Hand-over note: battery floor toy, tank that turns into a robot

I spent Tuesday with a toy maker that sells through supermarkets. It wants a battle tank that drives itself about the floor, turns away when it meets a wall, rises by itself into a robot with a head and open arms, and folds back into a tank. It keeps driving throughout. It has battle sounds, lamps, and a gun that a child can pull out. The child's only control is an on/off switch.

**Volume:** 200,000 a year.

**Cost:** no more than 6 dollars ex works, without cells. The customer pays for its own tooling, so every extra tool counts. Its final line plugs and screws; soldering is done beforehand at a separate bench.

**Size and mass**
- Tank, gun in: at most 260 long, 105 wide and 90 mm high, to suit the shelf box.
- Robot: top of the head at least 160 mm above the floor.
- At most 500 g with cells.

**Performance**
- 4.5 V from household AA cells (up to 14.5 x 50.5 mm each), 4 hours of play a set.
- At least 0.15 m/s on hard indoor floors.
- Rising or folding takes 6 s at most. Each form then lasts at least 2 s.

**Safety and abuse**
- Sold under ASTM F963 for children from five. The cells must be reachable only with a tool, and the fastener must stay with its cover.
- Children will hold the body while it moves. Nothing may strip or burn out, and it must work again by itself afterwards.
- Anything that a child can grip should stand a 67 N pull.

Use is indoors, dry, with household dust and hair.

---

**What has to rise, and what that costs in torque**

The head must reach 160 mm, from a tank under 90 mm high. I estimate 27 g for the chest, 46 g for both arms, 73 g for the turret with head and gun, and 20 g for the legs. With the chest 108 mm from the ankles, lifting starts at about 0.073 kg x 9.81 x 108 = 77 N mm for chest and arms. The turret adds about 50 and the legs 10, so the ankles need 0.13 to 0.14 N m.

**A parallelogram instead of a column**

A telescopic column would need some 110 mm of lift inside a 52 mm hull, so at least three stages. A single hinged slab would lay the chest on its back. I make the legs and the turret deck the long sides of a parallelogram. The legs turn 88 degrees about the ankles, the chest stays level, and the deck tips up behind it with the head under its front hatch. The hatch front is 137.5 mm from the deck's hinge, which is 49 mm up, so it ends near 186 mm. The top of the head is near 183 mm.

**Tracks that are arms**

Running tracks would leave the floor as soon as the front halves became arms. So the tracks are dummies, their links 4 mm clear of the floor, and the toy rolls on four small wheels under the base. Each front track hangs with its skirt on two parallel links of 38 mm. Horns on the belly push a slider 10.8 mm along the chest, and it swings the links 52 degrees. Each pod moves out 24 mm and stays parallel to the hull.

**One motor for everything**

A second motor for the lift would need its own reducer, a driver and end switches. The 6 dollar aim rules that out. One 130-size motor turns a lay shaft through 9 to 54 teeth, and the shaft feeds two branches.

- Wheels: two crown stages, 9 to 27 and 9 to 15, make 30 to 1 in all. At 6,700 rpm the 16 mm tyres give 223 rpm x 50.3 mm = 0.19 m/s.
- Lift: a worm, 48 to 1, and a spur pair, 8 to 48, make 1,728 to 1. The crank takes 15.5 s a turn. The worm also holds the pose when the toy is switched off.

The drive wheels sit in a turntable with the drive coming down its axis. When they are blocked, the pinion's reaction swivels the turntable until the way is free. That saves sensors and steering.

**A crank that waits**

A plain slotted yoke would begin to fold the robot the moment it stood up. I give the crank 10.8 mm of throw for an 18.4 mm stroke, and widen the slot with two arcs of the crank's own radius. The yoke then rests for 63 degrees at each end: 2.7 s in each form, and 5 s for each change. Two racks on the yoke turn 12 mm radius sectors on the legs.

The racks push with 0.13 N m / 12 mm = 11 N. At the crank that is at most 11 x 10.8 = 119 N mm, or 20 at the clutch, and about 24 with friction. The motor gives 0.4 x 288 x 0.33 = 38 N mm there. Lifting takes about 0.25 of the motor's 0.4 N mm. The rest, times 30, is 4.5 N mm at the axle, or 0.56 N at the tyres before losses, against some 0.2 N of rolling drag.

**When a child holds on**

A 67 N pull at the shoulders would load the racks with 67 x 108 / 12 = 600 N, far beyond any moulded tooth of this size. The drive has to let go instead.

A sprung ratchet behind the worm slips at an estimated 0.04 to 0.06 N m. It cannot help near the crank's dead centres, where little torque makes a large push. So each rack also hangs on the yoke by a leaf, 39 long, 4.2 high and 1.5 mm thick, with a bump in a notch. The leaf's stiffness is 192 x 2,700 x 1.18 / 39³ = 10 N/mm. It bends 1.1 mm before the bump leaves the notch's 45 degree flanks, which takes about 17 N a rack. The pair lets go at about 33 N, three times the lifting load, and sloped lands lead the bumps back on the next turn.

**Cells, sound and wires**

Three AA cells lie across the tail, low down. Lengthwise, the bay would need 56 mm instead of 44, and the large gear ends 2 mm ahead of it. The motor's resettable fuse holds 0.25 A and trips at 0.5 A, under the 0.56 A stall. Motor, cells, speaker, switch, lamps, plugs and screws are bought. Twenty wires are soldered to their parts beforehand and end in four keyed plugs. Six of the robot's eight wires run along the deck's hinge. All eight have a service loop, so they are plugged in before the robot is lowered.

**Materials and tools**

At this volume everything plastic is injection moulded, the shells with drafted walls.

- Shells, legs and links are ABS, which is tough and takes glue and paint. Skirts are 1.4 mm thick, the turret 2.4.
- Yoke, racks and slider are acetal, because they slide.
- Acetal pinions run on PA6 wheels. Lenses are clear PC, road wheels PP, the driven pair with TPE tyres.
- The 15 shafts and pins are 2 mm cold-heading steel wire. The worm and the axle's crown wheel sit in mid-shaft, and press onto an upset seat.

To save tools, both barrel halves come from the same tool, as do both rear links and both pod brackets.

**Building and opening it**

At the soldering bench the cell contacts go into the chassis and get their wires. On the line the switch, yoke and racks follow, then the gearbox base, clutch, lay shaft and motor. The turntable and its spindle are joined before the gearbox cover closes over them. Board, toe caps and rear tracks follow. The robot is pinned together separately, plugged in, lowered onto the base and screwed from below. The same four screws open it for repair.

**Against the brief**

- Tank size: met, 233.5 x 94 x 81 mm of the 260 x 105 x 90 allowed.
- Gun: met, it pulls out 20 mm to a stop.
- Head height: met, about 183 mm. The gun stands higher, to 241 mm when pushed in.
- Mass: to be worked out again, as must the lifting torque, with the metal that the arms need; without it, 440 g with cells by estimate.
- 4.5 V from AA cells: met, 3 x 1.5 V. The bay has 44 mm for 3 x 14.5 = 43.5 mm, and 53.7 mm for a 50.5 mm cell and its spring. Four hours: to be tested; 0.32 A x 4 h = 1.3 Ah, which alkaline cells should give.
- Speed: met by calculation with fresh cells, 0.19 m/s against 0.15. At 1.2 V a cell 3.1 V reach the motor, and 0.2 A x 7.1 ohm = 1.4 V of that is lost, so under the same load it keeps 1.7 / 2.6 = 0.65 of its speed, or 0.12 m/s: missed. A faster winding or less reduction must be worked out; to be tested while lifting and on used cells.
- Changes and pauses: met by calculation with fresh cells, 5 s and 2.7 s against 6 and 2. At 1.2 V a cell a change takes 5 / 0.65 = 7.7 s, missed until motor or gearing changes; the changes are to be tested on used cells.
- Cells behind a tool: met, with a necked screw that stays in the door, its 2.3 mm thread behind a 1.9 mm hole.
- Turning away at a wall: to be tested; it needs a turntable that swivels freely in its greased neck.
- Held body: to be tested; ratchet and detents cover the lift, a stall cut-out and the fuse the motor. The wheels have no clutch, so their crown teeth take the full stall, and their strength has to be worked out. The fuse's margin, 0.5 A against a stall of 0.56 A, is thin, and used cells may not trip it. Once tripped, it may not reset until the toy is switched off. So the sound chip, which already switches the motor, reads the current across a 0.22 ohm resistor. After 0.5 s above 0.3 A it cuts the motor off, and it tries again 2 s later. A blocked motor then draws 0.56 x 0.5 / 2.5 = 0.11 A on average. Motor and resistor have 4 / 0.56 = 7.1 ohm, and 0.5 V is lost before them, so a stall still reaches 0.3 A at 0.3 x 7.1 + 0.5 = 2.6 V, or 0.9 V a cell. This is to be tested on used cells too.
- ASTM F963 as a whole: to be tested.
- 67 N pull: missed at the arms, to be tested elsewhere. At a pod's nose it levers 67 x 85 / 17 = 335 N onto the front link, which yields near 40 MPa x 2.7 x 9² / 6 / 35 mm = 42 N. The links are slender because, folded, their middles lie only 17 x sin 18° = 5.3 mm apart. Metal links on thicker pins must take their place, and the chest and pods must hold those pins in metal too, so that the whole joint bears the full pull; the sizes have to be worked out, and they will add mass and cost.
- No soldering on the final line: met. The cell contacts are fitted to the chassis at the soldering bench, as their two wires can only be soldered on once the tangs are through their slots.
- Cost: not costed; 52 moulded shapes, bought parts and assembly must be priced against the 6 dollars before release. One motor, no sensors and the shared pieces serve it.

Two more spots need care. As the turret rises, its rear end swings down toward the rear deck. With stowage baskets of 23 mm it would stop about 1 mm above that deck and pinch a finger, with a force that only the ratchet and the detents limit. So the turret and its deck end 17 mm ahead of their hinge, and over 13 mm stay open when the robot stands. That leaves baskets of 10 mm. Where the turret folds down onto the hull again, the ratchet and the detents remain the only limit.

The other spot is the turntable, which hair could reach from the front. A wall of the chassis, 12 mm high, closes it in from toe to toe and ends 1.5 mm below the folded legs. A finger on its edge can be pinched as the legs come down, and there too only the ratchet and the detents limit the force. Both pinches stay open: near the deck's hinge the force can reach (33 x 12 + 130) / 17 = 31 N, so wider gaps or softer detents have to be found. Hair and dust are still to be tried there and at the wheels. The model below still lacks the stronger arms, the faster drive and the cure for both pinches, and they must be in before the toy is released.

design.py (build123d, millimetres) builds the pieces and their assembly, and ends with product, the parts list, where each made piece names the folder of its shop programs. Its other words: bodies: what moves as one, the first standing still; joins: how the copies of a body hold; joints: a tree, each at 0 in the pose drawn; holds_by: the pair that keeps a setting, or hand, or load; flexible: thin and springy; stops: copies that meet at the end of a range; loops: pins that close a linkage; couples: gears, screws, belts and cables; followers: pushed along until they touch; rolls: how it runs on the floor; cables: drawn only; order: each copy with the way it comes from, and how far; show: about six seconds of the product at work; along: threaded on before the wire is fixed; pushed: stays until it is moved on; yearly: how many are made in a year; spec: the ratings, loads, sizes and flows of such a product; drives: what moves each axis. Part 1 of 4:

FILE: design.py
"""Self-transforming tank robot: a bump-and-go floor toy that rises into a robot and folds back.

x runs from the nose to the tail, z is up, the tank's left side is -y. It is drawn folded.
One motor drives the wheels and a slow crank. The crank slides a yoke whose racks turn the legs.
Legs and turret deck are the long sides of a parallelogram that carries the chest; head and hatch
ride on the deck, and horns on the belly push a slider that swings the track pods out as arms.
"""

import math
from functools import cache

from build123d import *


# Mouldings
WALL, SHELL = 1.8, 2.4  # the large armour shells are the thicker
THIN, SEAT = 1.5, 1.4  # inner walls and webs; what a short screw clamps
DRAFT = 1
RIB_DRAFT = 0.6
EDGE_R = 0.6
PLAY = 0.25  # on the diameter of running fits
PIN_PLAY, SPLIT_PLAY, LEAD_IN = 0.1, 0.15, 0.3  # of a steel shaft in a cored bore, and in a parted one

# Self-tapping screws 2.3 and steel pins 2
SCREW_D, SCREW_HEAD_D, SCREW_HEAD_H = 2.3, 4.4, 1.9
PILOT_D, PILOT_DEPTH, LONG_PILOT, CLEAR_D = 1.9, 5.2, 7.2, 2.6
BOSS_D, NEST_D, CUP_D = 4.8, 5.1, 7.8
PIN_D, PIN_CHAMFER = 2, 0.3
PRESS_D, SHELL_PRESS_D = 1.94, 1.97  # press bores in gears and wheels, and in ABS, which bears less hoop stress
HUB_SEAT_D, HUB_PASS_D = 2.6, 2.2  # a gear in the middle of a shaft passes the end knurl, and stops on an upset seat
CHEST_PIN_L, DECK_PIN_L, LINK_PIN_L, CLUTCH_SHAFT_L = 45, 20, 15, 22

# Hull
HALF_WIDTH = 46.5
SKIRT_LOW, SKIRT_TOP, SKIRT_WALL = 27.5, 44.3, 1.4
POD_TOP, POD_IN, LEDGE_TOP = 45, 23.5, 47.5
SEAM_X, SEAM_GAP = 127.9, 0.5  # between pod and rear deck
DECK_TOP, TAIL_X = 52.3, 196.4
CHASSIS_LOW, CHASSIS_TOP = 4.5, 33.8
FLOOR_TOP = CHASSIS_LOW + WALL
CHASSIS_WIDE, CHASSIS_NARROW, CHASSIS_STEP = 36, 32.5, 147.5
TOE_X, TOE_END, TOE_Y, TOE_HALF, TOE_Z = 80, 96.5, 28, 8, 11.6
CRANK_NOTCH_Z, CRANK_NOTCH_HALF = 10.6, 12  # the front wall dips under the crank gear, which tilts in its play
WELL_TOP = 16.5  # of the wall in front of the turntable; the folded thighs lie 1.5 above it
CHEST_SPLIT, CHEST_HALF, CHEST_END, WING_HALF = 31.2, 23, 52.6, 30
CHIN_LOW, CHEST_LOW, CHEST_FLOOR, WING_TOP = 18.2, 20.3, 21.9, 39.6
GRILLE, GRILLE_TILT, GRILLE_H = (3.2, CHEST_SPLIT), 10, 10
HATCH_HALF = 12.2

# Dummy tracks: x, z and radius of the runs, x and z of the rollers
FRONT_RUN = [(12, 24.5, 10.4), (35, 17.5, 11.4), (63, 15.5, 10.6), (89.7, 15.5, 10.6)]
REAR_RUN = [(113.6, 15.5, 10.6), (141, 15.5, 10.6), (167, 17.5, 11), (185, 27.5, 8.2)]
FRONT_ROLLERS, REAR_ROLLERS = [(24, 26), (51.5, 24), (79, 24)], [(132, 23.6), (158, 26.2)]
WHEEL_FACE_R, SPROCKET_R = 9.7, 7.3
WEB_IN, WEB_OUT, BAND_OUT, FACE_OUT = 40.9, 42.5, 44.2, 44.9
GROUSER_PITCH, GROUSER_W, GROUSER_H = 3.9, 2.2, 0.7

# Turret and gun
TURRET_LOW, GUN_Z, TURRET_TOP = DECK_TOP, 62.5, 71
TURRET_NOSE, TURRET_STEP, TURRET_END = 29, 102, 140.5  # the end leaves a finger's room over the rear deck when the robot stands
BASKET_X, BASKET_LOW, BASKET_TOP, BASKET_OUT = 130, 57.6, 66.6, 36.5
SLEEVE_X, SLEEVE_D, SLEEVE_BORE = 19, 14.4, 11.4
BARREL_X, BARREL_L, BARREL_D, BARREL_BORE, LAMP_BORE = -18, 104, 9, 5.4, 6.4
GUN_TRAVEL, GUN_LUG_X, GUN_LUG_L = 20, 57, 5
MUZZLE_L, MUZZLE_LAMP = 15.5, 11.2
DOME, DOME_D = (109, -13), 16.6
CUPOLA, SIGHT, SIGHT_TOP = (110, 15), (89, 12.5), 80.6
AERIALS = [(134.5, 23.5), (134.5, -23.5), (133, 0)]
WIRE_HOLE, WIRE_HOLE_D = (92, 0), 4

# Lift: x and z of the parallelogram's four pivots
ANKLE, SHOULDER, DECK_HINGE = (122, 29), (14, 21), (158, 49)
NECK = (SHOULDER[0] + DECK_HINGE[0] - ANKLE[0], SHOULDER[1] + DECK_HINGE[1] - ANKLE[1])
ANKLE_D = 4
SECTOR_M, SECTOR_TEETH, SECTOR_IN, SECTOR_OUT = 1, 24, 30.1, 33
SECTOR_R = SECTOR_M * SECTOR_TEETH / 2
CRANK_R, CRANK_PIN_D, STROKE = 10.8, 4, 18.4  # the throw beyond the stroke gives a dwell of 63 degrees at each end
RISE = math.degrees(STROKE / SECTOR_R)

# Overload detent: each rack has a leaf whose bump presses with 5 N into a notch of the yoke
# Lifting takes 11 N. At about 33 N the bumps ride out, and the next turn of the crank picks them up again.
RACK_IN, RACK_OUT, RACK_FRONT, RACK_REAR = 29.8, 34.15, 101.6, CHASSIS_STEP - WALL
YOKE_LOW, YOKE_TOP, YOKE_HALF, SHOE_L = FLOOR_TOP + 0.05, 9.3, 6, 29
GUIDE_IN, GUIDE_OUT, GUIDE_H = 24.2, 25.6, 1.2  # the ribs on which the yoke's shoes run
LIP_IN, LIP_TOP, LIP_L = 28.2, 12.6, 28  # the lip by which a rail holds each rack down
DETENT_X, LEAF_L, LEAF_T, LEAF_H, BUMP_H, BUMP_SET = 123.3, 39, 1.5, 4.2, 1.9, 0.45

# Arms: two parallel links a side, spread by a slider that horns on the belly push
LINK_L, LINK_ANGLE, LINK_SWING = 38, 18, 52
LINK_LOW, LINK_TOP, LINK_END_LOW, LINK_END_TOP = 26, 35, 30, 37.5
EYE_PLAY, LINK_FLOAT, PIVOT_PIN_Z = 0.08, 0.1, 23  # of a link on its pins: on the diameter, and at each end
FRONT_PIVOT, LINK_PITCH = (32, 26.5), 17
REAR_PIVOT = (FRONT_PIVOT[0] + LINK_PITCH, FRONT_PIVOT[1])
HORN_R, HORN_ANGLE, HORN_IN, HORN_OUT = 8, 120, 9, 12
LEVER_R, DRIVE_PEG_D = 12.3, 3.3
SLIDER_LOW, SLIDER_TOP, SLIDER_HALF = CHEST_FLOOR + 0.1, 24.2, 19.4
PIN_SEAT_R, PIN_SEAT_IN = 2.2, 12.5  # the chest carries its pins close to the knuckles
FORK_IN, FORK_WEB, FORK_OUT, FORK_END = HORN_OUT + 0.5, 16, 17.6, 21.4  # of the slider
FORK_LOW, FORK_ROOF = SHOULDER[1] + PIN_SEAT_R + 0.2, 31.1
BELLY_RIM, HIP_LOW = 16.4, 14.4
HIP_END, HIP_FOOT, HIP_IN, HIP_OUT, HIP_TOP = 36.8, 53.2, 9.7, 17.9, 19.9  # the channel by which each leg is screwed to the belly

# Gear train, 20 degree involute teeth
FINE_M, COARSE_M = 0.5, 0.7
PINION_TEETH, PINION_SHIFT, PINION_L = 9, 0.4, 4
LAY_TEETH, SPINDLE_TEETH, AXLE_TEETH, WORM_WHEEL_TEETH = 54, 27, 15, 48
CLUTCH_TEETH, CLUTCH_SHIFT, CRANK_TEETH = 8, 0.45, 48
WORM_D, WORM_L, WORM_X, WORM_SEAT_L = 6, 10, 128, 5
LAY_Z, LAY_X, LAY_L, LAY_GEAR_X, LAY_GEAR_W, LAY_HUB = 27, 93.5, 50, 141, 2.5, 2.1
LAY_BEARINGS = [98.8, WORM_X - 5.9, WORM_X + 5.9, 137.8]
CROWN_AXIS, CROWN_ROOT, CROWN_TIP = 4.45, 1.4, 2.5  # from a crown wheel's back to its pinion's axis, and to its teeth
CROWN_BACKLASH, AXLE_CROWN_D = 0.15, 9.2
AXLE_TOOTH = [(3.75, CROWN_TIP, CROWN_BACKLASH), (4.05, CROWN_TIP, 0.1), (4.5, 2.4, 0.1)]  # radius, tip and backlash; the inner end is eased
BUTTRESS_R, BUTTRESS_H, BUTTRESS_FOOT, BUTTRESS_TOP = 3.2, 0.3, 0.6, 0.25  # where each of the axle crown's teeth runs out inwards
CASE_LOW, CASE_FLOOR, CASE_TOP, PROW_TOP, MOTOR_CASE_TOP = 18, 19.6, 32.2, 33.5, 42.7
MOTOR_ROOF = 41.9  # passes under the head of the hinge cap's screw
MOTOR_X, MOTOR_ANGLE, CRANK_ANGLE = 149, 161, 71
MOTOR_D, MOTOR_FLATS, MOTOR_L, MOTOR_BOSS, MOTOR_TAIL_D = 20.1, 15.1, 25, 6.15, 10  # 130-size can
RATCHET_TEETH, RATCHET_Z, RATCHET_H, CLUTCH_LOW = 8, 22.7, 0.8, 11.6
CLUTCH_SPRING_Z, CLUTCH_SPRING_L, CLUTCH_SPRING_D, CLUTCH_WIRE = 25.5, 5, 4.6, 0.5
CLUTCH_COLLAR_Z, CLUTCH_COLLAR_H = CLUTCH_SPRING_Z + CLUTCH_SPRING_L, 0.8

# Bump-and-go unit and idlers
SWIVEL, TURNTABLE_D, FLANGE_D = (88, 0), 31, 41
NECK_D, NECK_TOP, NECK_PLAY = 5.2, 28.2, 0.15  # the swivel's bearing
JOURNAL_D, JOURNAL_L, REST_Z = 4.4, 1.6, PROW_TOP + 1  # of the spindle's crown, and the cap over it that carries the folded deck
TYRE_D, HUB_D, WHEEL_IN, WHEEL_W, WHEEL_BOSS = 16, 13, 7.1, 3.7, 0.3
AXLE_Z, AXLE_L, AXLE_SEAT_L, SPINDLE_L = TYRE_D / 2, 2 * (WHEEL_IN + WHEEL_W), 3.4, 22
AXLE_RIB_IN, AXLE_RIB_OUT, TYRE_ROOM = 4.9, 6.4, 0.55  # the axle's bearings, and the room on each side of a tyre
THRUST_FLOAT, HUB_FLOAT = 0.1, 0.15  # of the axle's crown between the bearings, at its back and at its hub
SPINDLE_Z, AXLE_SEAT_Y = LAY_Z + CROWN_AXIS + JOURNAL_L - SPINDLE_L, 0.2
IDLER_X, IDLER_D, IDLER_IN, IDLER_W, IDLER_PEG_D = 168, 14, 33.6, 3.6, 3.6

# Three AA cells (IEC LR6, 14.5 x 50.5 at most) across the tail
CELL_PITCH, CELL_L, CELL_Z = 14.5, 50.3, 13.5
BAY_X, BAY_END, BAY_HALF, BAY_TOP, BAY_ROOF = 145.5, 189.7, 27.9, 21, 22.6
CELLS_X = [(BAY_X + BAY_END) / 2 + k * CELL_PITCH for k in (-1, 0, 1)]
CONTACT_T, CONTACT_Y, CONTACT_W, CONTACT_H, TANG_W, TANG_L = 0.5, 27.2, 10, 13, 3, 5
TANG_EYE, EYE_D, CONTACT_CORNER, BARB = BAY_TOP + TANG_L - 1.6, 0.9, 0.3, 0.2
POLE_D, POLE_H = 3.85, 0.7  # a collar drawn from each plate: it holds a spring's first coil, or meets a plus pole
CELL_SPRING_L, CELL_SPRING_D, CELL_WIRE = 2 * CONTACT_Y - POLE_H - CELL_L, 4.8, 0.5

# Electrics
SWITCH = (140.3, 17)
SWITCH_L, SWITCH_W, SWITCH_H, SWITCH_PITCH = 8.5, 3.7, 3.5, 2.5
SWITCH_TRAVEL, KNOB_L, KNOB_W, KNOB_H = 2, 2, 1.5, 4
SPEAKER, SPEAKER_Z = (177.2, 14), 42.5
SPEAKER_D = 28  # outside diameter
SPEAKER_H = 5  # depth over all
SPEAKER_RIM = 2  # width of the gasket on the rim
SPEAKER_RIM_H = 0.6  # gasket thickness
SPEAKER_TRAY = 2.6  # basket depth, rim to floor
SPEAKER_FLOOR = 22  # diameter of the basket's floor
SPEAKER_CUP = 13.5  # magnet cup diameter
SPEAKER_VENT = 2.2  # vents in the floor
SPEAKER_POSTS = SPEAKER_Z - SPEAKER_RIM_H - 0.5  # two washers on these clamp the rim
SPEAKER_CLAMP = SPEAKER_POSTS - 0.5
BOARD, BOARD_L, BOARD_W, BOARD_Z, BOARD_T = (171, 17.5), 36, 24, 28, 1.2
BOARD_HOLES, BOARD_HOLE_D = [(-14.5, -8.5), (15, 7.5)], 2.7
LAMP_Z, FRONT_LAMP_X, REAR_LAMP_X, DOME_LAMP_Z, TOE_LAMP_X = 26.4, 16.5, 184.4, 62, TOE_X + 2.8
LENS_HALF, REAR_LENS_HALF = 20, 21
LEAD_D, LEAD_BEND, LOOP_Z = 0.8, 3.2, 36.3
WIRE_CLIPS, CLIP_Z = (70, 134), DECK_TOP - SHELL - 0.9
PLUG_PITCH, POST_D, POST_HOLE_D, SOCKET_H, PLUG_TOP = 1.5, 0.5, 0.73, 4.5, 5.6  # JST ZH
PLUGS = {"Supply": (4, (186, 15.8), 90), "Motor": (2, (184.5, 8.6), 0), "Robot": (8, (156.4, 19.6), 90), "Lamp": (6, (171.5, 8.6), 0)}  # ways, middle and turn

# Screws: x and y of the upright ones, x and z of the level ones
DOOR_SCREW, TOE_SCREW = (141.4, 0), (91, 24.6)
CASE_SCREW, MOTOR_SCREWS, MOTOR_SCREW_Z = (101.2, 21.5), [(164, 1), (149, 19)], 28
TAIL_SCREW, TAIL_SEAT, EAR_SCREW, CAP_SCREW = (193.8, 27.5), 26.6, (151.5, 36.6), (DECK_HINGE[0], 13.4)
TURNTABLE_SCREW, TURNTABLE_SEAT, TURNTABLE_LOW = 9.6, 4.6, 3.6
CHEST_SCREW, HIP_SCREWS, BELLY_SCREWS = (40.5, 23.4), [(40.6, 13.8), (48.6, 13.8)], [(26, 0), (56, 0)]
RING_SCREW, TURRET_SCREWS = (78, 14), [(61, 15, 55.5), (126, 17, 60)]
TRACK_SCREWS, BRACKET_SCREW, BRACKET_SCREW_Z, POD_SEAT = [(27, 37), (49, 37), (98, 32.6)], 16, 40.4, 39

TOP, SIDE, END = Plane.XY, Plane.XZ, Plane.YZ  # heights on SIDE count outward on the left


def polar(at, r, angle):
    return at[0] + r * math.cos(math.radians(angle)), at[1] + r * math.sin(math.radians(angle))


CLUTCH = (WORM_X, (WORM_D + FINE_M * WORM_WHEEL_TEETH) / 2)
CRANK = polar(CLUTCH, -COARSE_M * (CLUTCH_TEETH + CRANK_TEETH) / 2, CRANK_ANGLE)
MOTOR_Y, MOTOR_Z = polar((0, LAY_Z), FINE_M * (PINION_TEETH + LAY_TEETH) / 2, MOTOR_ANGLE)
YOKE_X = CRANK[0] + STROKE / 2
SPEAKER_SCREWS = [polar(SPEAKER, SPEAKER_D / 2 + 1.7, angle) for angle in (55, 235)]
HORN = polar(SHOULDER, HORN_R, HORN_ANGLE)
LEVER_ANGLE = -90 - LINK_SWING / 2
LEVER = polar(FRONT_PIVOT, LEVER_R, LEVER_ANGLE)
FRONT_WRIST, REAR_WRIST = polar(FRONT_PIVOT, LINK_L, LINK_ANGLE), polar(REAR_PIVOT, LINK_L, LINK_ANGLE)
BRACKET_X = (FRONT_WRIST[0] + REAR_WRIST[0]) / 2


# Drafted features. Each gives a solid, or a list of them, for join() or cut() inside a BuildPart.


def flatten(items):
    return [s for item in items for s in (flatten(item) if isinstance(item, (list, tuple)) else [item])]


def join(*solids):
    add(flatten(solids))


def cut(*solids):
    add(flatten(solids), mode=Mode.SUBTRACT)


def hollow(rooms, *standing):
    """Cuts the rooms, and leaves the ribs and bosses that stand in them."""
    cut([room.cut(*flatten(standing)) if standing else room for room in flatten([rooms])])


def soft(solid, r=EDGE_R):
    """A block or peg with its edges rounded."""
    return solid.fillet(r, solid.edges().filter_by(GeomType.CIRCLE) or solid.edges())


def pair(*solids):
    """The solids and their twins on the other side."""
    return [twin for s in flatten(solids) for twin in (s, s.mirror(Plane.XZ))]


def both(half):
    """A whole plan from its right half."""
    return [*half, *((x, -y) for x, y in reversed(half) if y)]


def rect(u0, u1, v0, v1):
    return [(u0, v0), (u1, v0), (u1, v1), (u0, v1)]


def inset(points, by):
    """The outline drawn in by so much, with mitred corners."""
    by *= math.copysign(1, sum(a[0] * b[1] - b[0] * a[1] for a, b in zip(points, points[1:] + points[:1])))
    out = []
    for before, here, after in zip(points[-1:] + points, points, points[1:] + points[:1]):
        a, b = (Vector(here) - Vector(before)).normalized(), (Vector(after) - Vector(here)).normalized()
        mitre = (a + b) * (by / (1 + a.dot(b)))
        out.append((here[0] - mitre.Y, here[1] + mitre.X))
    return out


def strip(path, width):
    """The outline of a line of that width."""
    ways = [(Vector(b) - Vector(a)).normalized() for a, b in zip(path, path[1:])]
    mitres = [(a + b) * (width / 2 / (1 + a.dot(b))) for a, b in zip(ways[:1] + ways, ways + ways[-1:])]
    return [(u - s * m.Y, v + s * m.X) for s in (1, -1) for (u, v), m in list(zip(path, mitres))[::s]]


def sewn(outlines):
    solid = Solid(Shell([Face(Wire.make_polygon(points)) for points in outlines]))
    return solid.fix()


def between(low, high):
    return sewn([low, high, *([a, b, d, c] for a, b, c, d in zip(low, low[1:] + low[:1], high, high[1:] + high[:1]))])


def taper(points, h0, h1, draft=DRAFT, plane=TOP):
    """An outline at height h0, extruded to h1; it narrows by the draft on the way."""
    far = inset(points, abs(h1 - h0) * math.tan(math.radians(draft)))
    return between(*([plane.from_local_coords((u, v, h)) for u, v in outline] for outline, h in ((points, h0), (far, h1))))


def block(u0, u1, v0, v1, h0, h1, draft=DRAFT, plane=TOP):
    return taper(rect(u0, u1, v0, v1), h0, h1, draft, plane)


def slab(profile, half=60):
    """A side view, extruded across the whole width."""
    return taper(profile, -half, half, 0, SIDE)


def peg(at, d, h0, h1, draft=DRAFT, plane=TOP):
    base = Plane(plane.from_local_coords((*at, h0)), plane.x_dir, plane.z_dir * math.copysign(1, h1 - h0))
    if not draft:
        return Solid.make_cylinder(d / 2, abs(h1 - h0), base)
    return Solid.make_cone(d / 2, d / 2 - abs(h1 - h0) * math.tan(math.radians(draft)), abs(h1 - h0), base)


def bore(at, d, h0, h1, plane=TOP):
    return peg(at, d, h0, h1, 0, plane)


def boss(at, face, root, plane=TOP):
    return peg(at, BOSS_D, face, root, -RIB_DRAFT, plane)


def pilot(at, face, depth=PILOT_DEPTH, plane=TOP):
    """A pilot hole with its lead-in; a negative depth runs down."""
    return [peg(at, PILOT_D, face, face + depth, RIB_DRAFT, plane), peg(at, SCREW_D + 0.1, face, face + math.copysign(0.4, depth), 45, plane)]


def lead_in(at, d, face, way, plane=TOP):
    """The chamfer of a hole that runs that way from the face."""
    return peg(at, d + 2 * LEAD_IN + 0.2, face - 0.1 * way, face + (LEAD_IN + 0.1) * way, 45, plane)


def shaft_hole(d, h0, h1, at=(0, 0)):
    """A bore along z with a lead-in at each end."""
    r, c = d / 2, LEAD_IN
    return turned([(0, h0), (r + c, h0), (r, h0 + c), (r, h1 - c), (r + c, h1), (0, h1)], at)


def seated_hole(mouth, step, end):
    """A bore that is pressed onto a shaft's upset seat, as far as its step."""
    r, c = (HUB_SEAT_D + PRESS_D - PIN_D) / 2, math.copysign(LEAD_IN, step - mouth)
    return turned([(0, mouth), (r + LEAD_IN, mouth), (r, mouth + c), (r, step), (HUB_PASS_D / 2, step), (HUB_PASS_D / 2, end), (0, end)])


def turned(profile, at=(0, 0), plane=TOP):
    """A half section of (radius, height), revolved."""
    origin = plane.from_local_coords(at)
    return Solid.revolve(Face(Wire.make_polygon([origin + plane.x_dir * r + plane.z_dir * h for r, h in profile])), 360, Axis(origin, plane.z_dir))


def tangents(circles):
    """The angle, seen from its centre, at which a belt leaves each of the circles (u, v, radius), anticlockwise."""
    return [math.degrees(math.atan2(b[1] - a[1], b[0] - a[0]) - math.acos((a[2] - b[2]) / math.dist(a[:2], b[:2]))) for a, b in zip(circles, circles[1:] + circles[:1])]


def belt(circles, grow=0):
    edges, out = [], tangents(circles)
    for (*at, r), (*to, r2), on, off in zip(circles, circles[1:] + circles[:1], out[-1:] + out, out):
        edges.append(Edge.make_three_point_arc(*(polar(at, r + grow, a) for a in (on, on + (off - on) % 360 / 2, off))))
        edges.append(Edge.make_line(polar(at, r + grow, off), polar(to, r2 + grow, off)))
    return Wire(edges)


def lobe(circles, h0, h1, draft=DRAFT, plane=TOP, grow=0):
    """As taper, for the outline of a belt round circles."""
    face = plane.offset(h0) * Face(belt(circles, grow))
    way = plane.z_dir * (h1 - h0)
    return Solid.extrude_taper(face if face.normal_at().dot(way) > 0 else -face, way, draft) if draft else Solid.extrude(face, way)


def walls(plan, z, draft=DRAFT, way=1):
    """Facets that rise (way 1) or hang (way -1) from the lines of a half plan that runs from nose to tail."""
    lean = math.tan(math.radians(draft))
    ways = [(Vector(b) - Vector(a)).normalized() for a, b in zip(plan, plan[1:])]
    return [((*a, z), (*b, z), (a[0] + w.Y * lean, a[1] - w.X * lean, z + way)) for a, b, w in zip(plan, plan[1:], ways)]


def level(z):
    return (0, 0, z), (1, 0, z), (0, 1, z)


def across(a, b):
    """The facet through two points of the side view."""
    return (a[0], 0, a[1]), (a[0], 1, a[1]), (b[0], 0, b[1])


class Armour:
    """A faceted body, symmetric about y = 0. Each facet is three points of its right half; at the rims its shell is open."""

    def __init__(self, inside, facets, rims):
        self.planes = []
        for points in [*facets, *rims]:
            a, b, c = map(Vector, points)
            normal = (b - a).cross(c - a).normalized()
            normal *= math.copysign(1, normal.dot(a - Vector(inside[0], 0, inside[1])))
            sides = (1, -1) if abs(normal.Y) > 1e-9 else (1,)
            self.planes += [(Vector(normal.X, s * normal.Y, normal.Z), normal.dot(a), points in rims) for s in sides]

    def body(self, r=EDGE_R):
        """The solid body with its edges rounded."""
        return self.room(r).offset_3d([], r, kind=Kind.ARC) & self.room(-1, 0) if r else self.room(0, 0)

    def room(self, wall=WALL, past=1):
        """What a wall leaves inside; it runs on past the rims."""
        planes = [(n, d + past if rim else d - wall) for n, d, rim in self.planes]
        outlines = []
        for n, d in planes:
            points = [Plane(n * d, z_dir=n).from_local_coords(p) for p in rect(-500, 500, -500, 500)]
            for m, e in planes:
                over = [m.dot(p) - e for p in points]
                kept = []
                for p, q, s, t in zip(points, points[1:] + points[:1], over, over[1:] + over[:1]):
                    kept += [p] * (s < 1e-7)
                    if min(s, t) < -1e-7 and max(s, t) > 1e-7:
                        kept.append(p + (q - p) * (s / (s - t)))
                points = kept
            outlines += [points] * (len(points) > 2)
        return sewn(outlines)

    def under(self, x, y, way=1):
        """The facet's point and normal where the plumb line through x, y meets the top (way 1) or the underside (way -1)."""
        z, n = min((((d - n.X * x - n.Y * y) / n.Z, n) for n, d, _ in self.planes if n.Z * way > 0.1), key=lambda hit: hit[0] * way)
        return Vector(x, y, z), n

    def z(self, x, y, way=1):
        return self.under(x, y, way)[0].Z

    def plate(self, points, high=0.4, way=1):
        """A raised plate on the facet under its middle; with a negative height, the cutter for a sunk one."""
        at, n = self.under(*(sum(c) / len(points) for c in zip(*points)), way)
        lay = lambda outline, lift: [Vector(x, y, at.Z - (n.X * (x - at.X) + n.Y * (y - at.Y)) / n.Z + lift * way) for x, y in outline]
        return between(lay(points, math.copysign(0.6, -high)), lay(inset(points, 0.1 * abs(high) + 0.06), high))

    def line(self, path, high=0.4, width=1.2, way=1):
        return self.plate(strip(path, width), high, way)

    def rivets(self, spots, d=2, way=1):
        return [rivet(*self.under(x, y, way), d) for x, y in spots]


def rivet(at, normal, d=2):
    """A domed head, a quarter of its diameter high."""
    flat = Plane(Vector(at) - Vector(normal) * (3 * d / 8), z_dir=normal)
    return Solid.make_sphere(5 * d / 8, Plane(flat.origin, flat.y_dir, flat.x_dir), angle3=180)


def bearing_rib(x, z, root, half=2.6):
    """A rib that carries half the bore of a shaft along x."""
    return block(x - 0.7, x + 0.7, -half, half, z, root, -RIB_DRAFT)


def involute(m, teeth, shift, backlash, r):
    """Half the angle of a tooth at radius r, in degrees."""
    pressure, inv = math.radians(20), lambda a: math.tan(a) - a
    thick = m * (math.pi / 2 + 2 * shift * math.tan(pressure)) - backlash
    return math.degrees(thick / (m * teeth) + inv(pressure) - inv(math.acos(min(1, m * teeth / 2 * math.cos(pressure) / r))))


def gear(m, teeth, shift=0, backlash=0.08, first=0, count=None, addendum=1):
    """A spur gear's face with a tooth at the angle first; with count, a sector of so many teeth."""
    pitch = m * teeth / 2
    root, tip = pitch + m * (shift - 1.25), pitch + m * (shift + addendum)
    foot = max(root, pitch * math.cos(math.radians(20)))
    foot = root if foot - root < 0.1 else foot
    flanks = [[polar((0, 0), r, first + 360 * k / teeth + side * involute(m, teeth, shift, backlash, r)) for r in (root, foot, (foot + tip) / 2, tip)][::-side] for k in range(count or teeth) for side in (-1, 1)]
    edges = []
    for rise, fall, following in zip(flanks[::2], flanks[1::2], flanks[2::2] + flanks[:1]):
        edges += [Edge.make_three_point_arc(*rise[1:]), Edge.make_line(rise[3], fall[0]), Edge.make_three_point_arc(*fall[:3]), Edge.make_line(fall[3], following[0])]
        if foot > root:
            edges += [Edge.make_line(*rise[:2]), Edge.make_line(*fall[2:])]
    return Face(Wire(edges))


def teeth_between(face, h0, h1, plane=TOP, at=(0, 0)):
    return Solid.extrude(plane * face.moved(Location((*at, h0))), plane.z_dir * (h1 - h0))


def mirrored(part):
    with BuildPart() as twin:
        add(mirror(part, Plane.XZ, mode=Mode.PRIVATE))
    return twin.part


# Turret and gun

BELT = [(TURRET_NOSE, 0), (TURRET_NOSE, 6), (43, 29), (68, 32.8), (95, 34.3), (103, 30.4)]  # plan of the turret's waist
BROW, CHIN = GUN_Z + 1.1, GUN_Z - 1.1
WEDGE = Armour((70, 66), [
    *walls(BELT, GUN_Z, 2),
    across((29.2, BROW), (46, 68.6)),
    ((29.2, 6, BROW), (43.2, 28.8, BROW), (54, 22, 68.5)),
    ((43.2, 28.8, BROW), (68, 32.6, BROW), (62, 25, 69)),
    ((68, 32.6, BROW), (95, 34.1, BROW), (95, 29.2, 70.4)),
    across((46, 68.6), (70, TURRET_TOP)), level(TURRET_TOP),
], [level(GUN_Z), across((105, 0), (105, 1))])
BUSTLE_PLAN = [(TURRET_STEP, 30.7), (131, 30.7), (TURRET_END, 23.6), (TURRET_END, 0)]
BUSTLE_RIM = [(TURRET_STEP - 0.2, TURRET_LOW), (BASKET_X, BASKET_LOW), (TURRET_END + 2, BASKET_LOW)]
BUSTLE = Armour((120, 64), [
    *walls(BUSTLE_PLAN, BASKET_LOW),
    ((102, 30.4, 70), (131, 30.4, 70), (102, 26, TURRET_TOP)),
    across((132, TURRET_TOP), (TURRET_END, 69.9)), level(TURRET_TOP),
], [level(TURRET_LOW), *(across((TURRET_STEP, GUN_Z), (TURRET_STEP + 0.2, z)) for z in (TURRET_LOW, TURRET_TOP))])
JAW = Armour((75, 58), [
    *walls(BELT, GUN_Z, 2, -1),
    across((29.2, CHIN), (50, TURRET_LOW)),
    ((29.2, 6, CHIN), (43.2, 28.8, CHIN), (53, 8, TURRET_LOW)),
    ((43.2, 28.8, CHIN), (68, 32.6, CHIN), (65, 27.8, TURRET_LOW)),
    ((68, 32.6, CHIN), (95, 34.1, CHIN), (65, 27.8, TURRET_LOW)),
    level(TURRET_LOW),
], [level(GUN_Z), across((TURRET_STEP - 0.1, GUN_Z), (TURRET_STEP - 0.3, TURRET_LOW))])
GUN, MANTLET_D = (0, GUN_Z), SLEEVE_D + 0.6
GRIP_X, GRIP_BORE, GRIP_CORD = 35, 8.5, 1.5  # an O-ring that keeps the gun where it is pulled
SADDLES = [(GRIP_X - 2.4, GRIP_X + 2.4), (GUN_LUG_X + GUN_LUG_L - 0.6, GUN_LUG_X + GUN_LUG_L + 1.2)]


def mantlet(way):
    """The upper or lower half of the tube behind the sleeve; it tapers into the armour."""
    return peg(GUN, MANTLET_D, TURRET_NOSE - 0.3 * (way > 0), 52, 3, END) & block(0, 60, -9, 9, GUN_Z, GUN_Z + 9 * way, 0)


def saddles(way):
    """Halves of the two collars that guide the barrel."""
    return [block(x0, x1, -6.4, 6.4, GUN_Z + 0.2 * way, GUN_Z + 12 * way, -RIB_DRAFT) - bore(GUN, BARREL_D + PLAY, x0 - 2, x1 + 2, END) for x0, x1 in SADDLES]


def grip_groove():
    r = GRIP_BORE / 2 + GRIP_CORD
    return turned([(0, GRIP_X - 1.15), (r, GRIP_X - 1), (r, GRIP_X + 1), (0, GRIP_X + 1.15)], GUN, END)


def make_turret_top():
    roof, back, ring_end = TURRET_TOP, TURRET_END, TURRET_NOSE - 0.2
    basket = [(BASKET_X + 0.5, 28), (135, BASKET_OUT), (back - 0.3, BASKET_OUT), (back - 0.3, 12)]
    with BuildPart() as top:
        sleeve = peg(GUN, SLEEVE_D + 0.3, ring_end, SLEEVE_X, DRAFT, END)
        join(WEDGE.body(), BUSTLE.body(), mantlet(1), sleeve.fillet(0.8, sleeve.edges().sort_by(Axis.X)[:1]))
        join(taper(inset(both(BELT[2:5]), -0.35), GUN_Z, GUN_Z + 0.7, 8) & block(46, 94, -40, 40, GUN_Z, BROW, 8))  # bead along the waist
        # stowage baskets with their ribs and catches, and the ribs of the back plate
        join(pair(taper(basket, BASKET_LOW, BASKET_TOP)))
        join(pair([block(x - 0.8, x + 0.8, 35, BASKET_OUT + 0.5, BASKET_LOW, BASKET_TOP - 0.6) for x in (137, 139.1)], block(136, back - 1, 35, BASKET_OUT + 0.25, BASKET_LOW, 61.6),
                  [block(back - 1.4, back + 0.2, y - 0.8, y + 0.8, BASKET_LOW, BASKET_TOP - 0.6) for y in (15.4, 21, 27, 32.6)],
                  [block(back - 1.4, back + 0.4, y - 0.9, y + 0.9, BASKET_LOW, 67.4) for y in (3.6, 9.6)],
                  [block(back - 1.4, back + 0.5, y - 1.5, y + 1.5, BASKET_LOW, BASKET_LOW + 2.6) for y in (18.2, 29.8)]))
        cut(pair(taper([(133.4, 30.6), (135.9, BASKET_OUT - THIN), (back - 1.9, BASKET_OUT - THIN), (back - 1.9, 26.7)], BASKET_TOP, BASKET_LOW + THIN)))
        # sight tower, cupola, lamp ring, gunner's box, searchlight, lifting lugs and aerial feet
        x, y = SIGHT
        join(soft(peg(SIGHT, 13.6, roof - 1, roof + 0.9, 8)), soft(peg(SIGHT, 10.4, roof - 1, 75.6, 2), 0.5), soft(block(x - 3.5, x + 3.5, y - 3.2, y + 3.2, 74, SIGHT_TOP, 3), 1.4))
        cut(block(x - 5, x - 2.7, y - 0.9, y + 0.9, SIGHT_TOP + 0.1, 76.4, 3), slab([(x + 1.4, SIGHT_TOP + 0.1), (x + 4.4, SIGHT_TOP + 0.1), (x + 4.4, SIGHT_TOP - 3.4)]))
        x, y = CUPOLA
        join(block(97, 121, 2.6, 23.5, roof - 1, roof + 0.5, 10), soft(peg(CUPOLA, 21, roof - 1.2, 73.8, 5)), soft(peg(CUPOLA, 15.5, 73, 75.2, 12)), soft(peg(CUPOLA, 4, 74.4, 76, 15), 0.4))
        join(soft(block(x - 13, x - 7, y - 5, y + 5, roof - 1, 75.4, 6)), [soft(block(x + 8, x + 15.5, y + s * 3.2 - 1.5, y + s * 3.2 + 1.5, roof - 1, 74.2, 6)) for s in (-1, 1)])
        join([taper(strip([polar(CUPOLA, 3, a), polar(CUPOLA, 6.2, a)], 1.5), 75, 75.7, 10) for a in range(0, 360, 60)])
        x, y = DOME
        join(soft(peg(DOME, 23, roof - 1, roof + 0.8, 10)), soft(peg(DOME, 20.4, roof - 1, 73.4, 6)), soft(block(x + 8.6, x + 14, y - 4, y + 4, roof - 1, 74, 8)))
        join(soft(block(65, 77, 14.5, 21.5, 68.6, 73.8, 5)), soft(block(55.4, 62, -0.8, 4.6, 68, 73.4, 5), 1.3), soft(block(60.4, 65.4, -1.7, 5.5, 68, 74.3, 5), 1.6))
        for x, y in ((73.5, -8), (76, 10.5)):
            join(soft(slab([(x - 7.6, 69.4), (x + 7.6, 69.4), (x + 1.6, 74.4), (x - 1.6, 74.4)]) & block(x - 9, x + 9, y - 1.5, y + 1.5, 69, 75, 4), 0.7))
        join([[block(x - 2.2, x + 2.2, y - 2.2, y + 2.2, 69.4, roof + 0.6, 6), soft(peg((x, y), 3.6, 69, 74.4, 4), 1.2)] for x, y in AERIALS])
        # armour plates, weld lines and rivets
        join(WEDGE.plate([(72, -21), (84, -20), (84, -12), (72, -12)], 0.4), WEDGE.line([(54, -6.5), (63, -20)]), WEDGE.line([(54, 8), (61, 20)]),
             WEDGE.line([(71, 4), (81, 4)], 0.7, 1.4), WEDGE.line([(57, -4.2), (69, -4.2)], 0.7, 1.4), WEDGE.plate([(87, -23), (96, -24), (96, -18), (89, -15)]),
             BUSTLE.line([(138.2, -12), (138.2, 12)]),
             BUSTLE.line([(126, -6), (126, -24), (119, -24)], 0.5), pair(WEDGE.line([(69.4, 26.8), (69.4, 31.9)], 0.5), WEDGE.line([(81.6, 27.6), (81.6, 32.4)], 0.5)))
        join(WEDGE.line([(63.6, -19.8), (66.6, -23.4)]), WEDGE.line([(58, -9.6), (65.6, -9.6)], 0.5), WEDGE.plate([(65.6, -11), (69.4, -11), (69.4, -17.6)]), WEDGE.plate([(81, -4), (86.6, -4), (90.6, -9.6), (86, -12)]),
             WEDGE.plate([polar((81, -15.8), 2.6, a) for a in range(30, 360, 60)], 0.9), WEDGE.line([(73.4, -19.4), (75.4, -13.4), (77.2, -19.2)], 0.65, 0.8),
             BUSTLE.line([(129.4, -25), (129.4, 25)], 0.3, 0.9), BUSTLE.line([(128.6, 1), (122.6, -5.6)], 0.35, 1))
        join(WEDGE.rivets([(60, -19), (65.6, -16), (76, -22.8), (84, -23), (85, 1), (92, -3), (95, 3), (53, 14), (82, 21)], 1.4), BUSTLE.rivets([(122.6, 2), (126, 3.4), (121.4, -20.6), (136, 9), (136, 15)], 1.4))
        join(pair(WEDGE.rivets([(34.4 + 2.5 * k, 9.8 + 3.9 * k) for k in range(5)]), WEDGE.rivets([(42.6, 12), (47, 18)]), BUSTLE.rivets([(108, 28), (117, 28), (126, 28)], 1.6)))
        # the inside: screw posts and the barrel's saddles
        bosses = pair([boss((x, y), seat + THIN, WEDGE.z(x, y) - SHELL / 2) for x, y, seat in TURRET_SCREWS])
        hollow([WEDGE.room(SHELL), BUSTLE.room(SHELL), peg(GUN, SLEEVE_BORE, ring_end, 62, 1.5, END)], bosses, saddles(1))
        join(bosses[:2])
        cut(grip_groove(), peg(GUN, SLEEVE_BORE + 0.4, SLEEVE_X, ring_end, DRAFT, END), slab([*BUSTLE_RIM, (back + 2, 50), (TURRET_STEP - 0.2, 50)]))
        x, y = SIGHT
        cut(peg(SIGHT, 7, 68, 73.9, 2), block(x - 1.4, x + 1.4, y - 1.5, y + 1.5, 73, SIGHT_TOP - WALL, 3), peg(CUPOLA, 17.4, 68, 72.2, 5), peg(CUPOLA, 12, 72, 73.6, 12), block(98.8, 103, 11.8, 18.2, 68, 73.4, 6),
            block(66.8, 75.2, 16.3, 19.7, 66.4, 72.1, 5), block(57.4, 63.6, 0.7, 3.1, 66, 71.8, 3), peg(DOME, DOME_D + 0.3, 68, 75, DRAFT), pair([pilot((x, y), seat + THIN, LONG_PILOT) for x, y, seat in TURRET_SCREWS]))
    return top.part


def make_turret_bottom():
    floor = both([(TURRET_STEP - 3, 27), (130.1, 28), (TURRET_END - 2.7, 22.2)])
    under = [(TURRET_STEP - 3, TURRET_LOW), *BUSTLE_RIM]
    with BuildPart() as bottom:
        join(JAW.body(), mantlet(-1))
        join(pair(JAW.rivets([(34.8 + 2.4 * k, 9.8 + 3.8 * k) for k in range(5)], way=-1), JAW.rivets([(45, 16)], way=-1), JAW.line([(67, 28.5), (69.2, 32)], 0.5, way=-1)))
        # saddles, gun lug, rear floor, lamp post and bosses
        lug = block(GUN_LUG_X, GUN_LUG_X + GUN_LUG_L, -1.1, 1.1, GUN_Z - BARREL_BORE / 2 - 0.2, TURRET_LOW, -RIB_DRAFT)
        hollow([JAW.room(SHELL), peg(GUN, SLEEVE_BORE + 0.1, TURRET_NOSE - 1, 48, 1.5, END)], saddles(-1), lug)
        join(taper(floor, 50, 62, 0) & slab(under + [(x, z + SHELL) for x, z in under[::-1]]))
        join(peg(DOME, 7, DOME_LAMP_Z, 54.4, -DRAFT), pair(boss(RING_SCREW, 58, TURRET_LOW + 1)))
        cut(grip_groove(), peg(DOME, WIRE_HOLE_D, DOME_LAMP_Z, 51, RIB_DRAFT), pair(pilot(RING_SCREW, TURRET_LOW, 6)), bore(WIRE_HOLE, WIRE_HOLE_D, 51, 56))
        for x, y, seat in TURRET_SCREWS:
            join(pair(peg((x, y), CUP_D, seat + THIN, seat - 2.2, -DRAFT)))
            cut(pair(peg((x, y), NEST_D, seat, 51, -DRAFT), bore((x, y), CLEAR_D, seat, seat + 2)))
    return bottom.part


def make_dome():
    r, inner = DOME_D / 2, DOME_D / 2 - 1.3
    with BuildPart() as dome:
        with BuildSketch(Plane.XZ):
            with BuildLine():
                Polyline((r - 0.1, 4.6), (r, 0), (r + 1.5, 0), (r + 1.45, -1.2), (inner, -1.2), (inner - 0.1, 3.4))
                TangentArc((0, 4.1), (inner - 0.1, 3.4), tangent=(1, 0))
                Line((0, 4.1), (0, 5.4))
                TangentArc((0, 5.4), (r - 0.1, 4.6), tangent=(1, 0))
            make_face()
        revolve(axis=Axis.Z)
        with PolarLocations(0, 6, 30):
            add(block(1.8, 6, -0.55, 0.55, 3, 4.4, -DRAFT))  # prisms that split the light
    return dome.part


def make_barrel_half():
    """The lower half, from the muzzle's seat along x; the upper one is the same piece turned over."""
    r, bore_r, slot = BARREL_D / 2, BARREL_BORE / 2, GUN_LUG_X - BARREL_X
    throat = [(1.1, BARREL_L), (1.1, BARREL_L - 1.4), (bore_r, BARREL_L - 1.5)]  # a knot in the wires bears on it
    rings = [point for x in (10, 13.5, 17, 21) for point in ((r, x - 1.2), (r + 0.3, x - 0.8), (r + 0.3, x + 0.8), (r, x + 1.2))]
    lamp_seat = [(y, MUZZLE_LAMP + x) for y, x in ((bore_r, 1.4), (2.1, 1.3), (2.1, 0.1), (3, 0.1), (3, -1.1), (2.6, -1.1), (2.6, -2.2), (LAMP_BORE / 2, -2.3))]  # for a 5 mm lamp
    with BuildPart() as barrel:
        join(turned([(LAMP_BORE / 2, 0), (r + 0.4, 0.1), (r + 0.4, 1.6), (r, 2), *rings, (r, BARREL_L - 0.6), (r - 0.3, BARREL_L - 0.1), *throat, *lamp_seat], plane=END))
        split(bisect_by=Plane.XY, keep=Keep.BOTTOM)
        # the lug's slot and the locating pegs
        cut(block(slot, slot + GUN_TRAVEL + GUN_LUG_L, -1.3, 1.3, -2, -6, -DRAFT))
        for x in (30, 68):
            join(pair(peg((x, 2.9), 3.1, 0, -4.2, -DRAFT) & bore((0, 0), BARREL_D - 1, 0, BARREL_L, END)))
            join(peg((x, 2.9), 1.2, 0, 1.2, 2))
            cut(bore((x, -2.9), 1.26, 0, -1.4))
    return barrel.part


MUZZLE_BORE = [(2.1, 2.4), (2.2, -1), (3.5, -6), (3.8, -MUZZLE_L)]  # radius and x
MUZZLE_TAB_IN, MUZZLE_TAB_OUT = BARREL_D / 2 + 0.45, BARREL_D / 2 + 1.55


def make_muzzle():
    """Along x from its seat on the barrel."""
    tip, spigot = -MUZZLE_L, LAMP_BORE / 2 - 0.08
    with BuildPart() as muzzle:
        join(turned([(5.4, tip), (5.9, tip + 0.5), (5.9, tip + 2), (5.3, tip + 2.6), (5.3, -9.6), (5.9, -9), (5.9, -7.8), (5.3, -7.2), (4.5, -2.2), (4.9, -1.6),
                     (4.9, 0), (spigot, 0), (spigot, 2.4), *MUZZLE_BORE], plane=END))
        tab = slab([(-1.8, 4.2), (-1.2, MUZZLE_TAB_OUT - 0.5), (0, MUZZLE_TAB_OUT), (3, MUZZLE_TAB_OUT), (3, MUZZLE_TAB_IN), (0, MUZZLE_TAB_IN), (0, 4.2)], 1.4)
        join(tab, tab.mirror(Plane.XY))
        cut(pair([lobe([(x0, 0, r), (x1, 0, r)], 2, 7, -2, SIDE) for x0, x1, r in ((-11.6, -11, 1.2), (-5.2, -4.4, 1.1))]))
    return muzzle.part


# Turret deck with the hatch and the head

COLLAR_PLAN = [(53, 0), (53, 23), (86, 35.2), (128, 35.8), (141, 25.1), (141, 0)]
COLLAR_RIM = 43.7
COLLAR_FLANGE = taper(both(COLLAR_PLAN[1:-1]), COLLAR_RIM, POD_TOP, 2)

COLLAR = Armour((100, 48), [
    *walls(inset(both(COLLAR_PLAN[1:-1]), 0.2)[:4] + [(140.8, 0)], COLLAR_RIM, 2),
    across((53.4, POD_TOP), (59, DECK_TOP)),
    ((53.4, 11, POD_TOP), (58, 24.3, POD_TOP), (59, 9, DECK_TOP)),
    ((53, 22.6, POD_TOP), (86, 34.8, POD_TOP), (87, 26.5, DECK_TOP)),
    ((86, 34.8, 45.6), (128, 35.4, 45.6), (128, 28, DECK_TOP)),
    level(DECK_TOP),
], [level(COLLAR_RIM)])
HATCH_PLAN = [(20.5, 0), (20.5, 4), (22, 8.6), (26.5, HATCH_HALF), (56, HATCH_HALF)]
HATCH_RIM, HATCH_TOP = 40.4, 45.5
HATCH = Armour((40, 43), [*walls(HATCH_PLAN, HATCH_RIM), across((20.5, 41.8), (28, HATCH_TOP)), level(HATCH_TOP)], [level(HATCH_RIM), across((55, 0), (55, 1))])
HEAD_POST, HEAD_POST_D, HEAD_POST_LOW = (35.5, 0), 4.6, 33
TONGUE_HALF, KNUCKLE_R = 7, 3


def make_turret_deck():
    x, z = DECK_HINGE
    tongue = [(139, COLLAR_RIM), (148, COLLAR_RIM), (151, z - KNUCKLE_R), (x + 1.2, z - KNUCKLE_R), (x + KNUCKLE_R - 0.1, z - 1.2), (x + KNUCKLE_R, z + 1.2), (x + 1.2, z + KNUCKLE_R), (139, z + KNUCKLE_R)]
    with BuildPart() as deck:
        join(COLLAR.body(), COLLAR_FLANGE, HATCH.body(), block(138.3, 139.8, -TONGUE_HALF + 1, TONGUE_HALF - 1, 51, BASKET_LOW - 0.1, RIB_DRAFT))
        join(HATCH.line([(33, -11), (33, 11)], 0.25), HATCH.line([(46, -11), (46, 11)], 0.25), HATCH.line([(26.2, -9.4), (23.2, -6.6), (22.2, 0), (23.2, 6.6), (26.2, 9.4)], 0.35))
        # hinge tongue, neck knuckles, head post and wire ways
        join(slab(tongue, TONGUE_HALF + 1) & block(138, 163, -TONGUE_HALF, TONGUE_HALF, COLLAR_RIM, 53))
        cut(block(CHEST_END + 0.25, 60, -14, 14, COLLAR_RIM, 40, -2))
        hollow([COLLAR.room(SHELL), HATCH.room(THIN) & block(0, 53.6, -20, 20, 30, 50, 0), block(137, x - 3.6, -4.8, 4.8, 43, z + KNUCKLE_R - WALL)])
        join(pair(lobe([(*NECK, 2.6), (NECK[0], 46, 2.8)], 9, 13, 0, SIDE) & block(40, 60, -HATCH_HALF + 0.2, -9.6, 44.5, 37, RIB_DRAFT)), peg(HEAD_POST, HEAD_POST_D, HEAD_POST_LOW, 44.5, -RIB_DRAFT))
        join([block(u - 0.6, u + 0.6, -11, 11, HATCH_RIM, 44.5, -RIB_DRAFT) for u in (30, 41)])
        # ribs from the hatch into the collar, and the rest post
        tie = slab([(41, 42.6), (56, 42.6), (66, 50.4), (59, 50.4), (54, 44.6), (41, 44.6)])
        join(pair(tie & block(40, 67, 7.2, 8.6, 42, 51, -RIB_DRAFT)), [block(SWIVEL[0] - u, SWIVEL[0] + u, -v, v, REST_Z + 0.05, DECK_TOP - 1, -RIB_DRAFT) for u, v in ((2, 0.7), (0.7, 3.2))])
        cut(peg(HEAD_POST, 2, HEAD_POST_LOW, 43, RIB_DRAFT), bore(NECK, PIN_D + PLAY, -15, 15, SIDE), bore(DECK_HINGE, SHELL_PRESS_D, -8, 8, SIDE))
        cut(lead_in(NECK, PIN_D + PLAY, HATCH_HALF - 0.2, -1, SIDE), lead_in(DECK_HINGE, SHELL_PRESS_D, TONGUE_HALF, -1, SIDE))
        cut(pair(bore(RING_SCREW, CLEAR_D, 49, 54)), [bore(at, WIRE_HOLE_D, 49, 54) for at in (WIRE_HOLE, DOME)])
    return deck.part


SKULL = Armour((34, 35), [
    *walls([(23.6, 0), (23.6, 4.5), (27.5, 9), (39, 9), (46, 6)], HATCH_RIM, 2, -1),
    across((23.8, 34.5), (28.5, 28.4)), level(27.6),
    ((30, 8.8, 33), (42, 8.8, 33), (30, 4, 27.6)),
    ((24, 4.5, 34.5), (27.7, 8.8, 34), (29, 3.5, 28.2)),
    across((41.4, 27.6), (45, 30.6)),
], [level(HATCH_RIM), across((45, 0), (45, 1))])


def make_head():
    """It hangs face down under the hatch."""
    collar = taper(both([(44.2, 10.4), (46.2, 10.4)]), HATCH_RIM, 26.4, DRAFT)
    with BuildPart() as head:
        join(SKULL.body(0.9), collar)
        join(taper(both([(26.5, 2.2), (33.6, 3)]), 32, 27, 10))  # crest
        join(taper(both([(33.2, 2.2), (32, 7.8), (35, 8.2), (37, 2.2)]), 34, 26.4, 6))  # visor
        join(pair(taper([(27.6, 7.6), (28.4, 10.4), (36.4, 10.4), (36.4, 5.6), (32, 5.6)], HATCH_RIM, 30, 3)))  # ear fins
        join(taper(both([(38, 3.2), (42, 2.2)]), 30, 26.5, 8))  # mouth guard
        hollow(SKULL.room(THIN), block(44.4, 50, -12, 12, 27, 42), peg(HEAD_POST, HEAD_POST_D + 2.6, HEAD_POST_LOW + 4, 27.8, -DRAFT))
        cut(peg(HEAD_POST, HEAD_POST_D + 0.2, HEAD_POST_LOW + 4, HEAD_POST_LOW, RIB_DRAFT), peg(HEAD_POST, HEAD_POST_D - 0.8, HEAD_POST_LOW, 29.2))  # socket
    return head.part


# Chest

NOSE_X = 1.8
NOSE = Armour((30, 36), [*walls([(NOSE_X, 0), (NOSE_X, CHEST_HALF), (CHEST_END, CHEST_HALF), (CHEST_END, 0)], CHEST_SPLIT), across((NOSE_X, 35.2), (28, 44.2)), across((28, 44.2), (CHEST_END, 44.9))], [level(CHEST_SPLIT)])
WING_PLAN = [(19, 0), (19, 21.5), (26, WING_HALF), (CHEST_END, WING_HALF), (CHEST_END, 0)]
WING = Armour((35, 35), [*walls(WING_PLAN, CHEST_SPLIT), level(WING_TOP), ((19, 21.5, 37.5), (26, WING_HALF, 36), (28, 26, WING_TOP))], [level(CHEST_SPLIT)])
LINK_GATE = 28.5  # the chest's sides are open from here back
LINK_PIVOTS = (FRONT_PIVOT, REAR_PIVOT)
CHEST_PIN_BORES = {-1: SHELL_PRESS_D, 1: PIN_D + 0.03}  # a chest pin goes in from the left, where its knurl holds it
NOSE_FLANK, TRAY_FLANK = CHEST_HALF - 0.2, CHEST_HALF - 0.55  # at the pins


def chest_pin_holes(at, face):
    """The seats of a chest pin on both sides, and the lead-in in the left wall."""
    return [[bore(at, d, 0, -25 * side, SIDE) for side, d in CHEST_PIN_BORES.items()], lead_in(at, CHEST_PIN_BORES[-1], face, -1, SIDE)]


def lamp_clip(x, root, way):
    """A rib with a seat for a 5 mm lamp that is open that way."""
    rib = block(x - 0.8, x + 0.8, -4.4, 4.4, LAMP_Z + way, root, -RIB_DRAFT)
    return rib - lobe([(0, LAMP_Z, 2.58), (0, LAMP_Z + 4 * way, 2.65)], x - 2, x + 2, 0, END)


def make_nose_plate():
    opening = inset(both([*HATCH_PLAN[1:-1], (60, HATCH_HALF)]), -0.3)
    with BuildPart() as nose:
        join(NOSE.body(), WING.body())
        join([NOSE.plate(rect(3, 7.8, y - 1.1, y + 1.1), 0.6) for y in (-6.8, -3.4, 0, 3.4, 6.8)], NOSE.line([(26.4, -21.4), (12.4, -13), (12.4, 13), (26.4, 21.4)]))
        join(pair(NOSE.plate(rect(3, 8, 15.4, 21.8), 0.8), NOSE.plate([(16.6, 10), (19.6, 10), (24.4, 13.6), (16.6, 13.6)], 0.5), NOSE.line([(39, 13.6), (39, 22)], 0.25),
                  NOSE.rivets([(10, 5.6), (14.8, 11), (21, 15.6), (26, 18)]), WING.rivets([FRONT_PIVOT], 1.6)), NOSE.rivets([(10, 0)]))
        # link sockets, screw posts, lamp clip and the neck pin's lugs
        hollow([NOSE.room(), WING.room(1.6), block(45, CHEST_END - 1.2, -20.9, 20.9, 30, 42.8)], lamp_clip(FRONT_LAMP_X - 1.95, 44, -1), pair(boss(CHEST_SCREW, 30, 45), [peg(at, 5.8, LINK_TOP + LINK_FLOAT, 41, -DRAFT) for at in LINK_PIVOTS]))
        cut(taper(opening, 31, 47, -DRAFT), block(LINK_GATE, 60, -40, 40, 31, LINK_TOP + LINK_FLOAT, 2))
        join(pair(peg(CHEST_SCREW, BOSS_D - 0.2, CHEST_FLOOR, 36, -RIB_DRAFT)), lamp_clip(FRONT_LAMP_X - 1.95, 36, -1))
        join(pair(block(NECK[0] - PIN_SEAT_R, CHEST_END - 0.4, PIN_SEAT_IN + 0.4, PIN_SEAT_IN + 2.8, NECK[1] - PIN_SEAT_R, 43.6, -RIB_DRAFT)))
        sockets = [[bore(at, PIN_D + PIN_PLAY, LINK_TOP, PIVOT_PIN_Z + LINK_PIN_L + 0.2), lead_in(at, PIN_D + PIN_PLAY, LINK_TOP + LINK_FLOAT, 1)] for at in LINK_PIVOTS]
        cut(pair(sockets, pilot(CHEST_SCREW, CHEST_FLOOR, 15.4)), chest_pin_holes(NECK, NOSE_FLANK))
    return nose.part


GRILLE_FOOT = polar(GRILLE, GRILLE_H, GRILLE_TILT - 90)
BOW = Armour((12, 25), [*walls([(0, CHEST_HALF - 0.2), (23, CHEST_HALF - 0.2), (23, 0)], CHEST_SPLIT, 2, -1), across(GRILLE, GRILLE_FOOT), across((GRILLE_FOOT[0], 20.4), (6.2, CHIN_LOW)), level(CHIN_LOW)], [level(CHEST_SPLIT)])
TRAY = Armour((35, 25), [*walls(WING_PLAN, CHEST_SPLIT, 2, -1), level(CHEST_LOW)], [level(CHEST_SPLIT)])


def make_chest_tray():
    with BuildPart() as tray:
        join(BOW.body(), TRAY.body())
        cut(block(20, 60, -40, 40, CHEST_LOW, 17, -2))
        # seats of the link pins and the shoulder pin, slider rails, and the window through which the belly's horns come up
        hollow([BOW.room(1.6) & block(0, 21.2, -30, 30, 0, 40, 0), TRAY.room(1.6)])
        x, z = SHOULDER
        join(pair(lobe([(x, z, PIN_SEAT_R), (x, CHIN_LOW, PIN_SEAT_R + 0.05)], PIN_SEAT_IN - 0.5, 21.4, 0, SIDE) & block(0, 30, -30, 0, CHIN_LOW + 1, 30, 0)))
        window = both([(7, FORK_WEB), (x - PIN_SEAT_R + 0.05, FORK_WEB), (x - PIN_SEAT_R + 0.05, PIN_SEAT_IN), (17, PIN_SEAT_IN), (17, 20.4), (21.3, 20.4)])
        cut(taper(window, FORK_LOW, 17, RIB_DRAFT), pair(block(LINK_GATE, 60, 19.9, 40, CHEST_SPLIT + 1, LINK_LOW - LINK_FLOAT, 2)))
        join(pair([peg(at, 5.8, LINK_LOW - LINK_FLOAT, CHEST_FLOOR - 0.5, -DRAFT) for at in LINK_PIVOTS], [block(x0, x1, SLIDER_HALF + 0.15, SLIDER_HALF + 1.5, CHEST_FLOOR - 0.5, SLIDER_TOP) for x0, x1 in ((22, 37.4), (43.6, 51.6))]))
        seats = [[bore(at, SHELL_PRESS_D, LINK_LOW, PIVOT_PIN_Z), lead_in(at, SHELL_PRESS_D, LINK_LOW - LINK_FLOAT, -1)] for at in LINK_PIVOTS]
        cut(pair(seats, bore(CHEST_SCREW, CLEAR_D, 19, 23)), chest_pin_holes(SHOULDER, TRAY_FLANK))
        cut(block(0, 8, -LENS_HALF - 0.3, LENS_HALF + 0.3, CHEST_SPLIT, GRILLE_FOOT[1]), block(2, 9, -13, 13, 17.9, 19.2, 3), block(2, 9, -1, 1, 19, 20, 3))
    return tray.part


def make_front_lens():
    """It hangs from the grille's top edge, with its slats toward -x."""
    low, slats = 0.3 - GRILLE_H, 8
    with BuildPart() as lens:
        join(block(-LENS_HALF, LENS_HALF, low, -0.45, 1.6, 0.4, 0, END))
        join(pair(block(LENS_HALF - 1.6, LENS_HALF + 0.7, low + 0.6, -0.45, 1.6, 2.7, 0, END)))  # glue flanges
        join([block(y - 0.8, y + 0.8, low + 0.8, -1.2, 0.5, -0.6, 12, END) for y in (4.4 * (k - (slats - 1) / 2) for k in range(slats))])
        join(pair(block(LENS_HALF - 1.4, LENS_HALF, low, -0.45, 0.5, -0.3, 0, END)))
    return lens.part
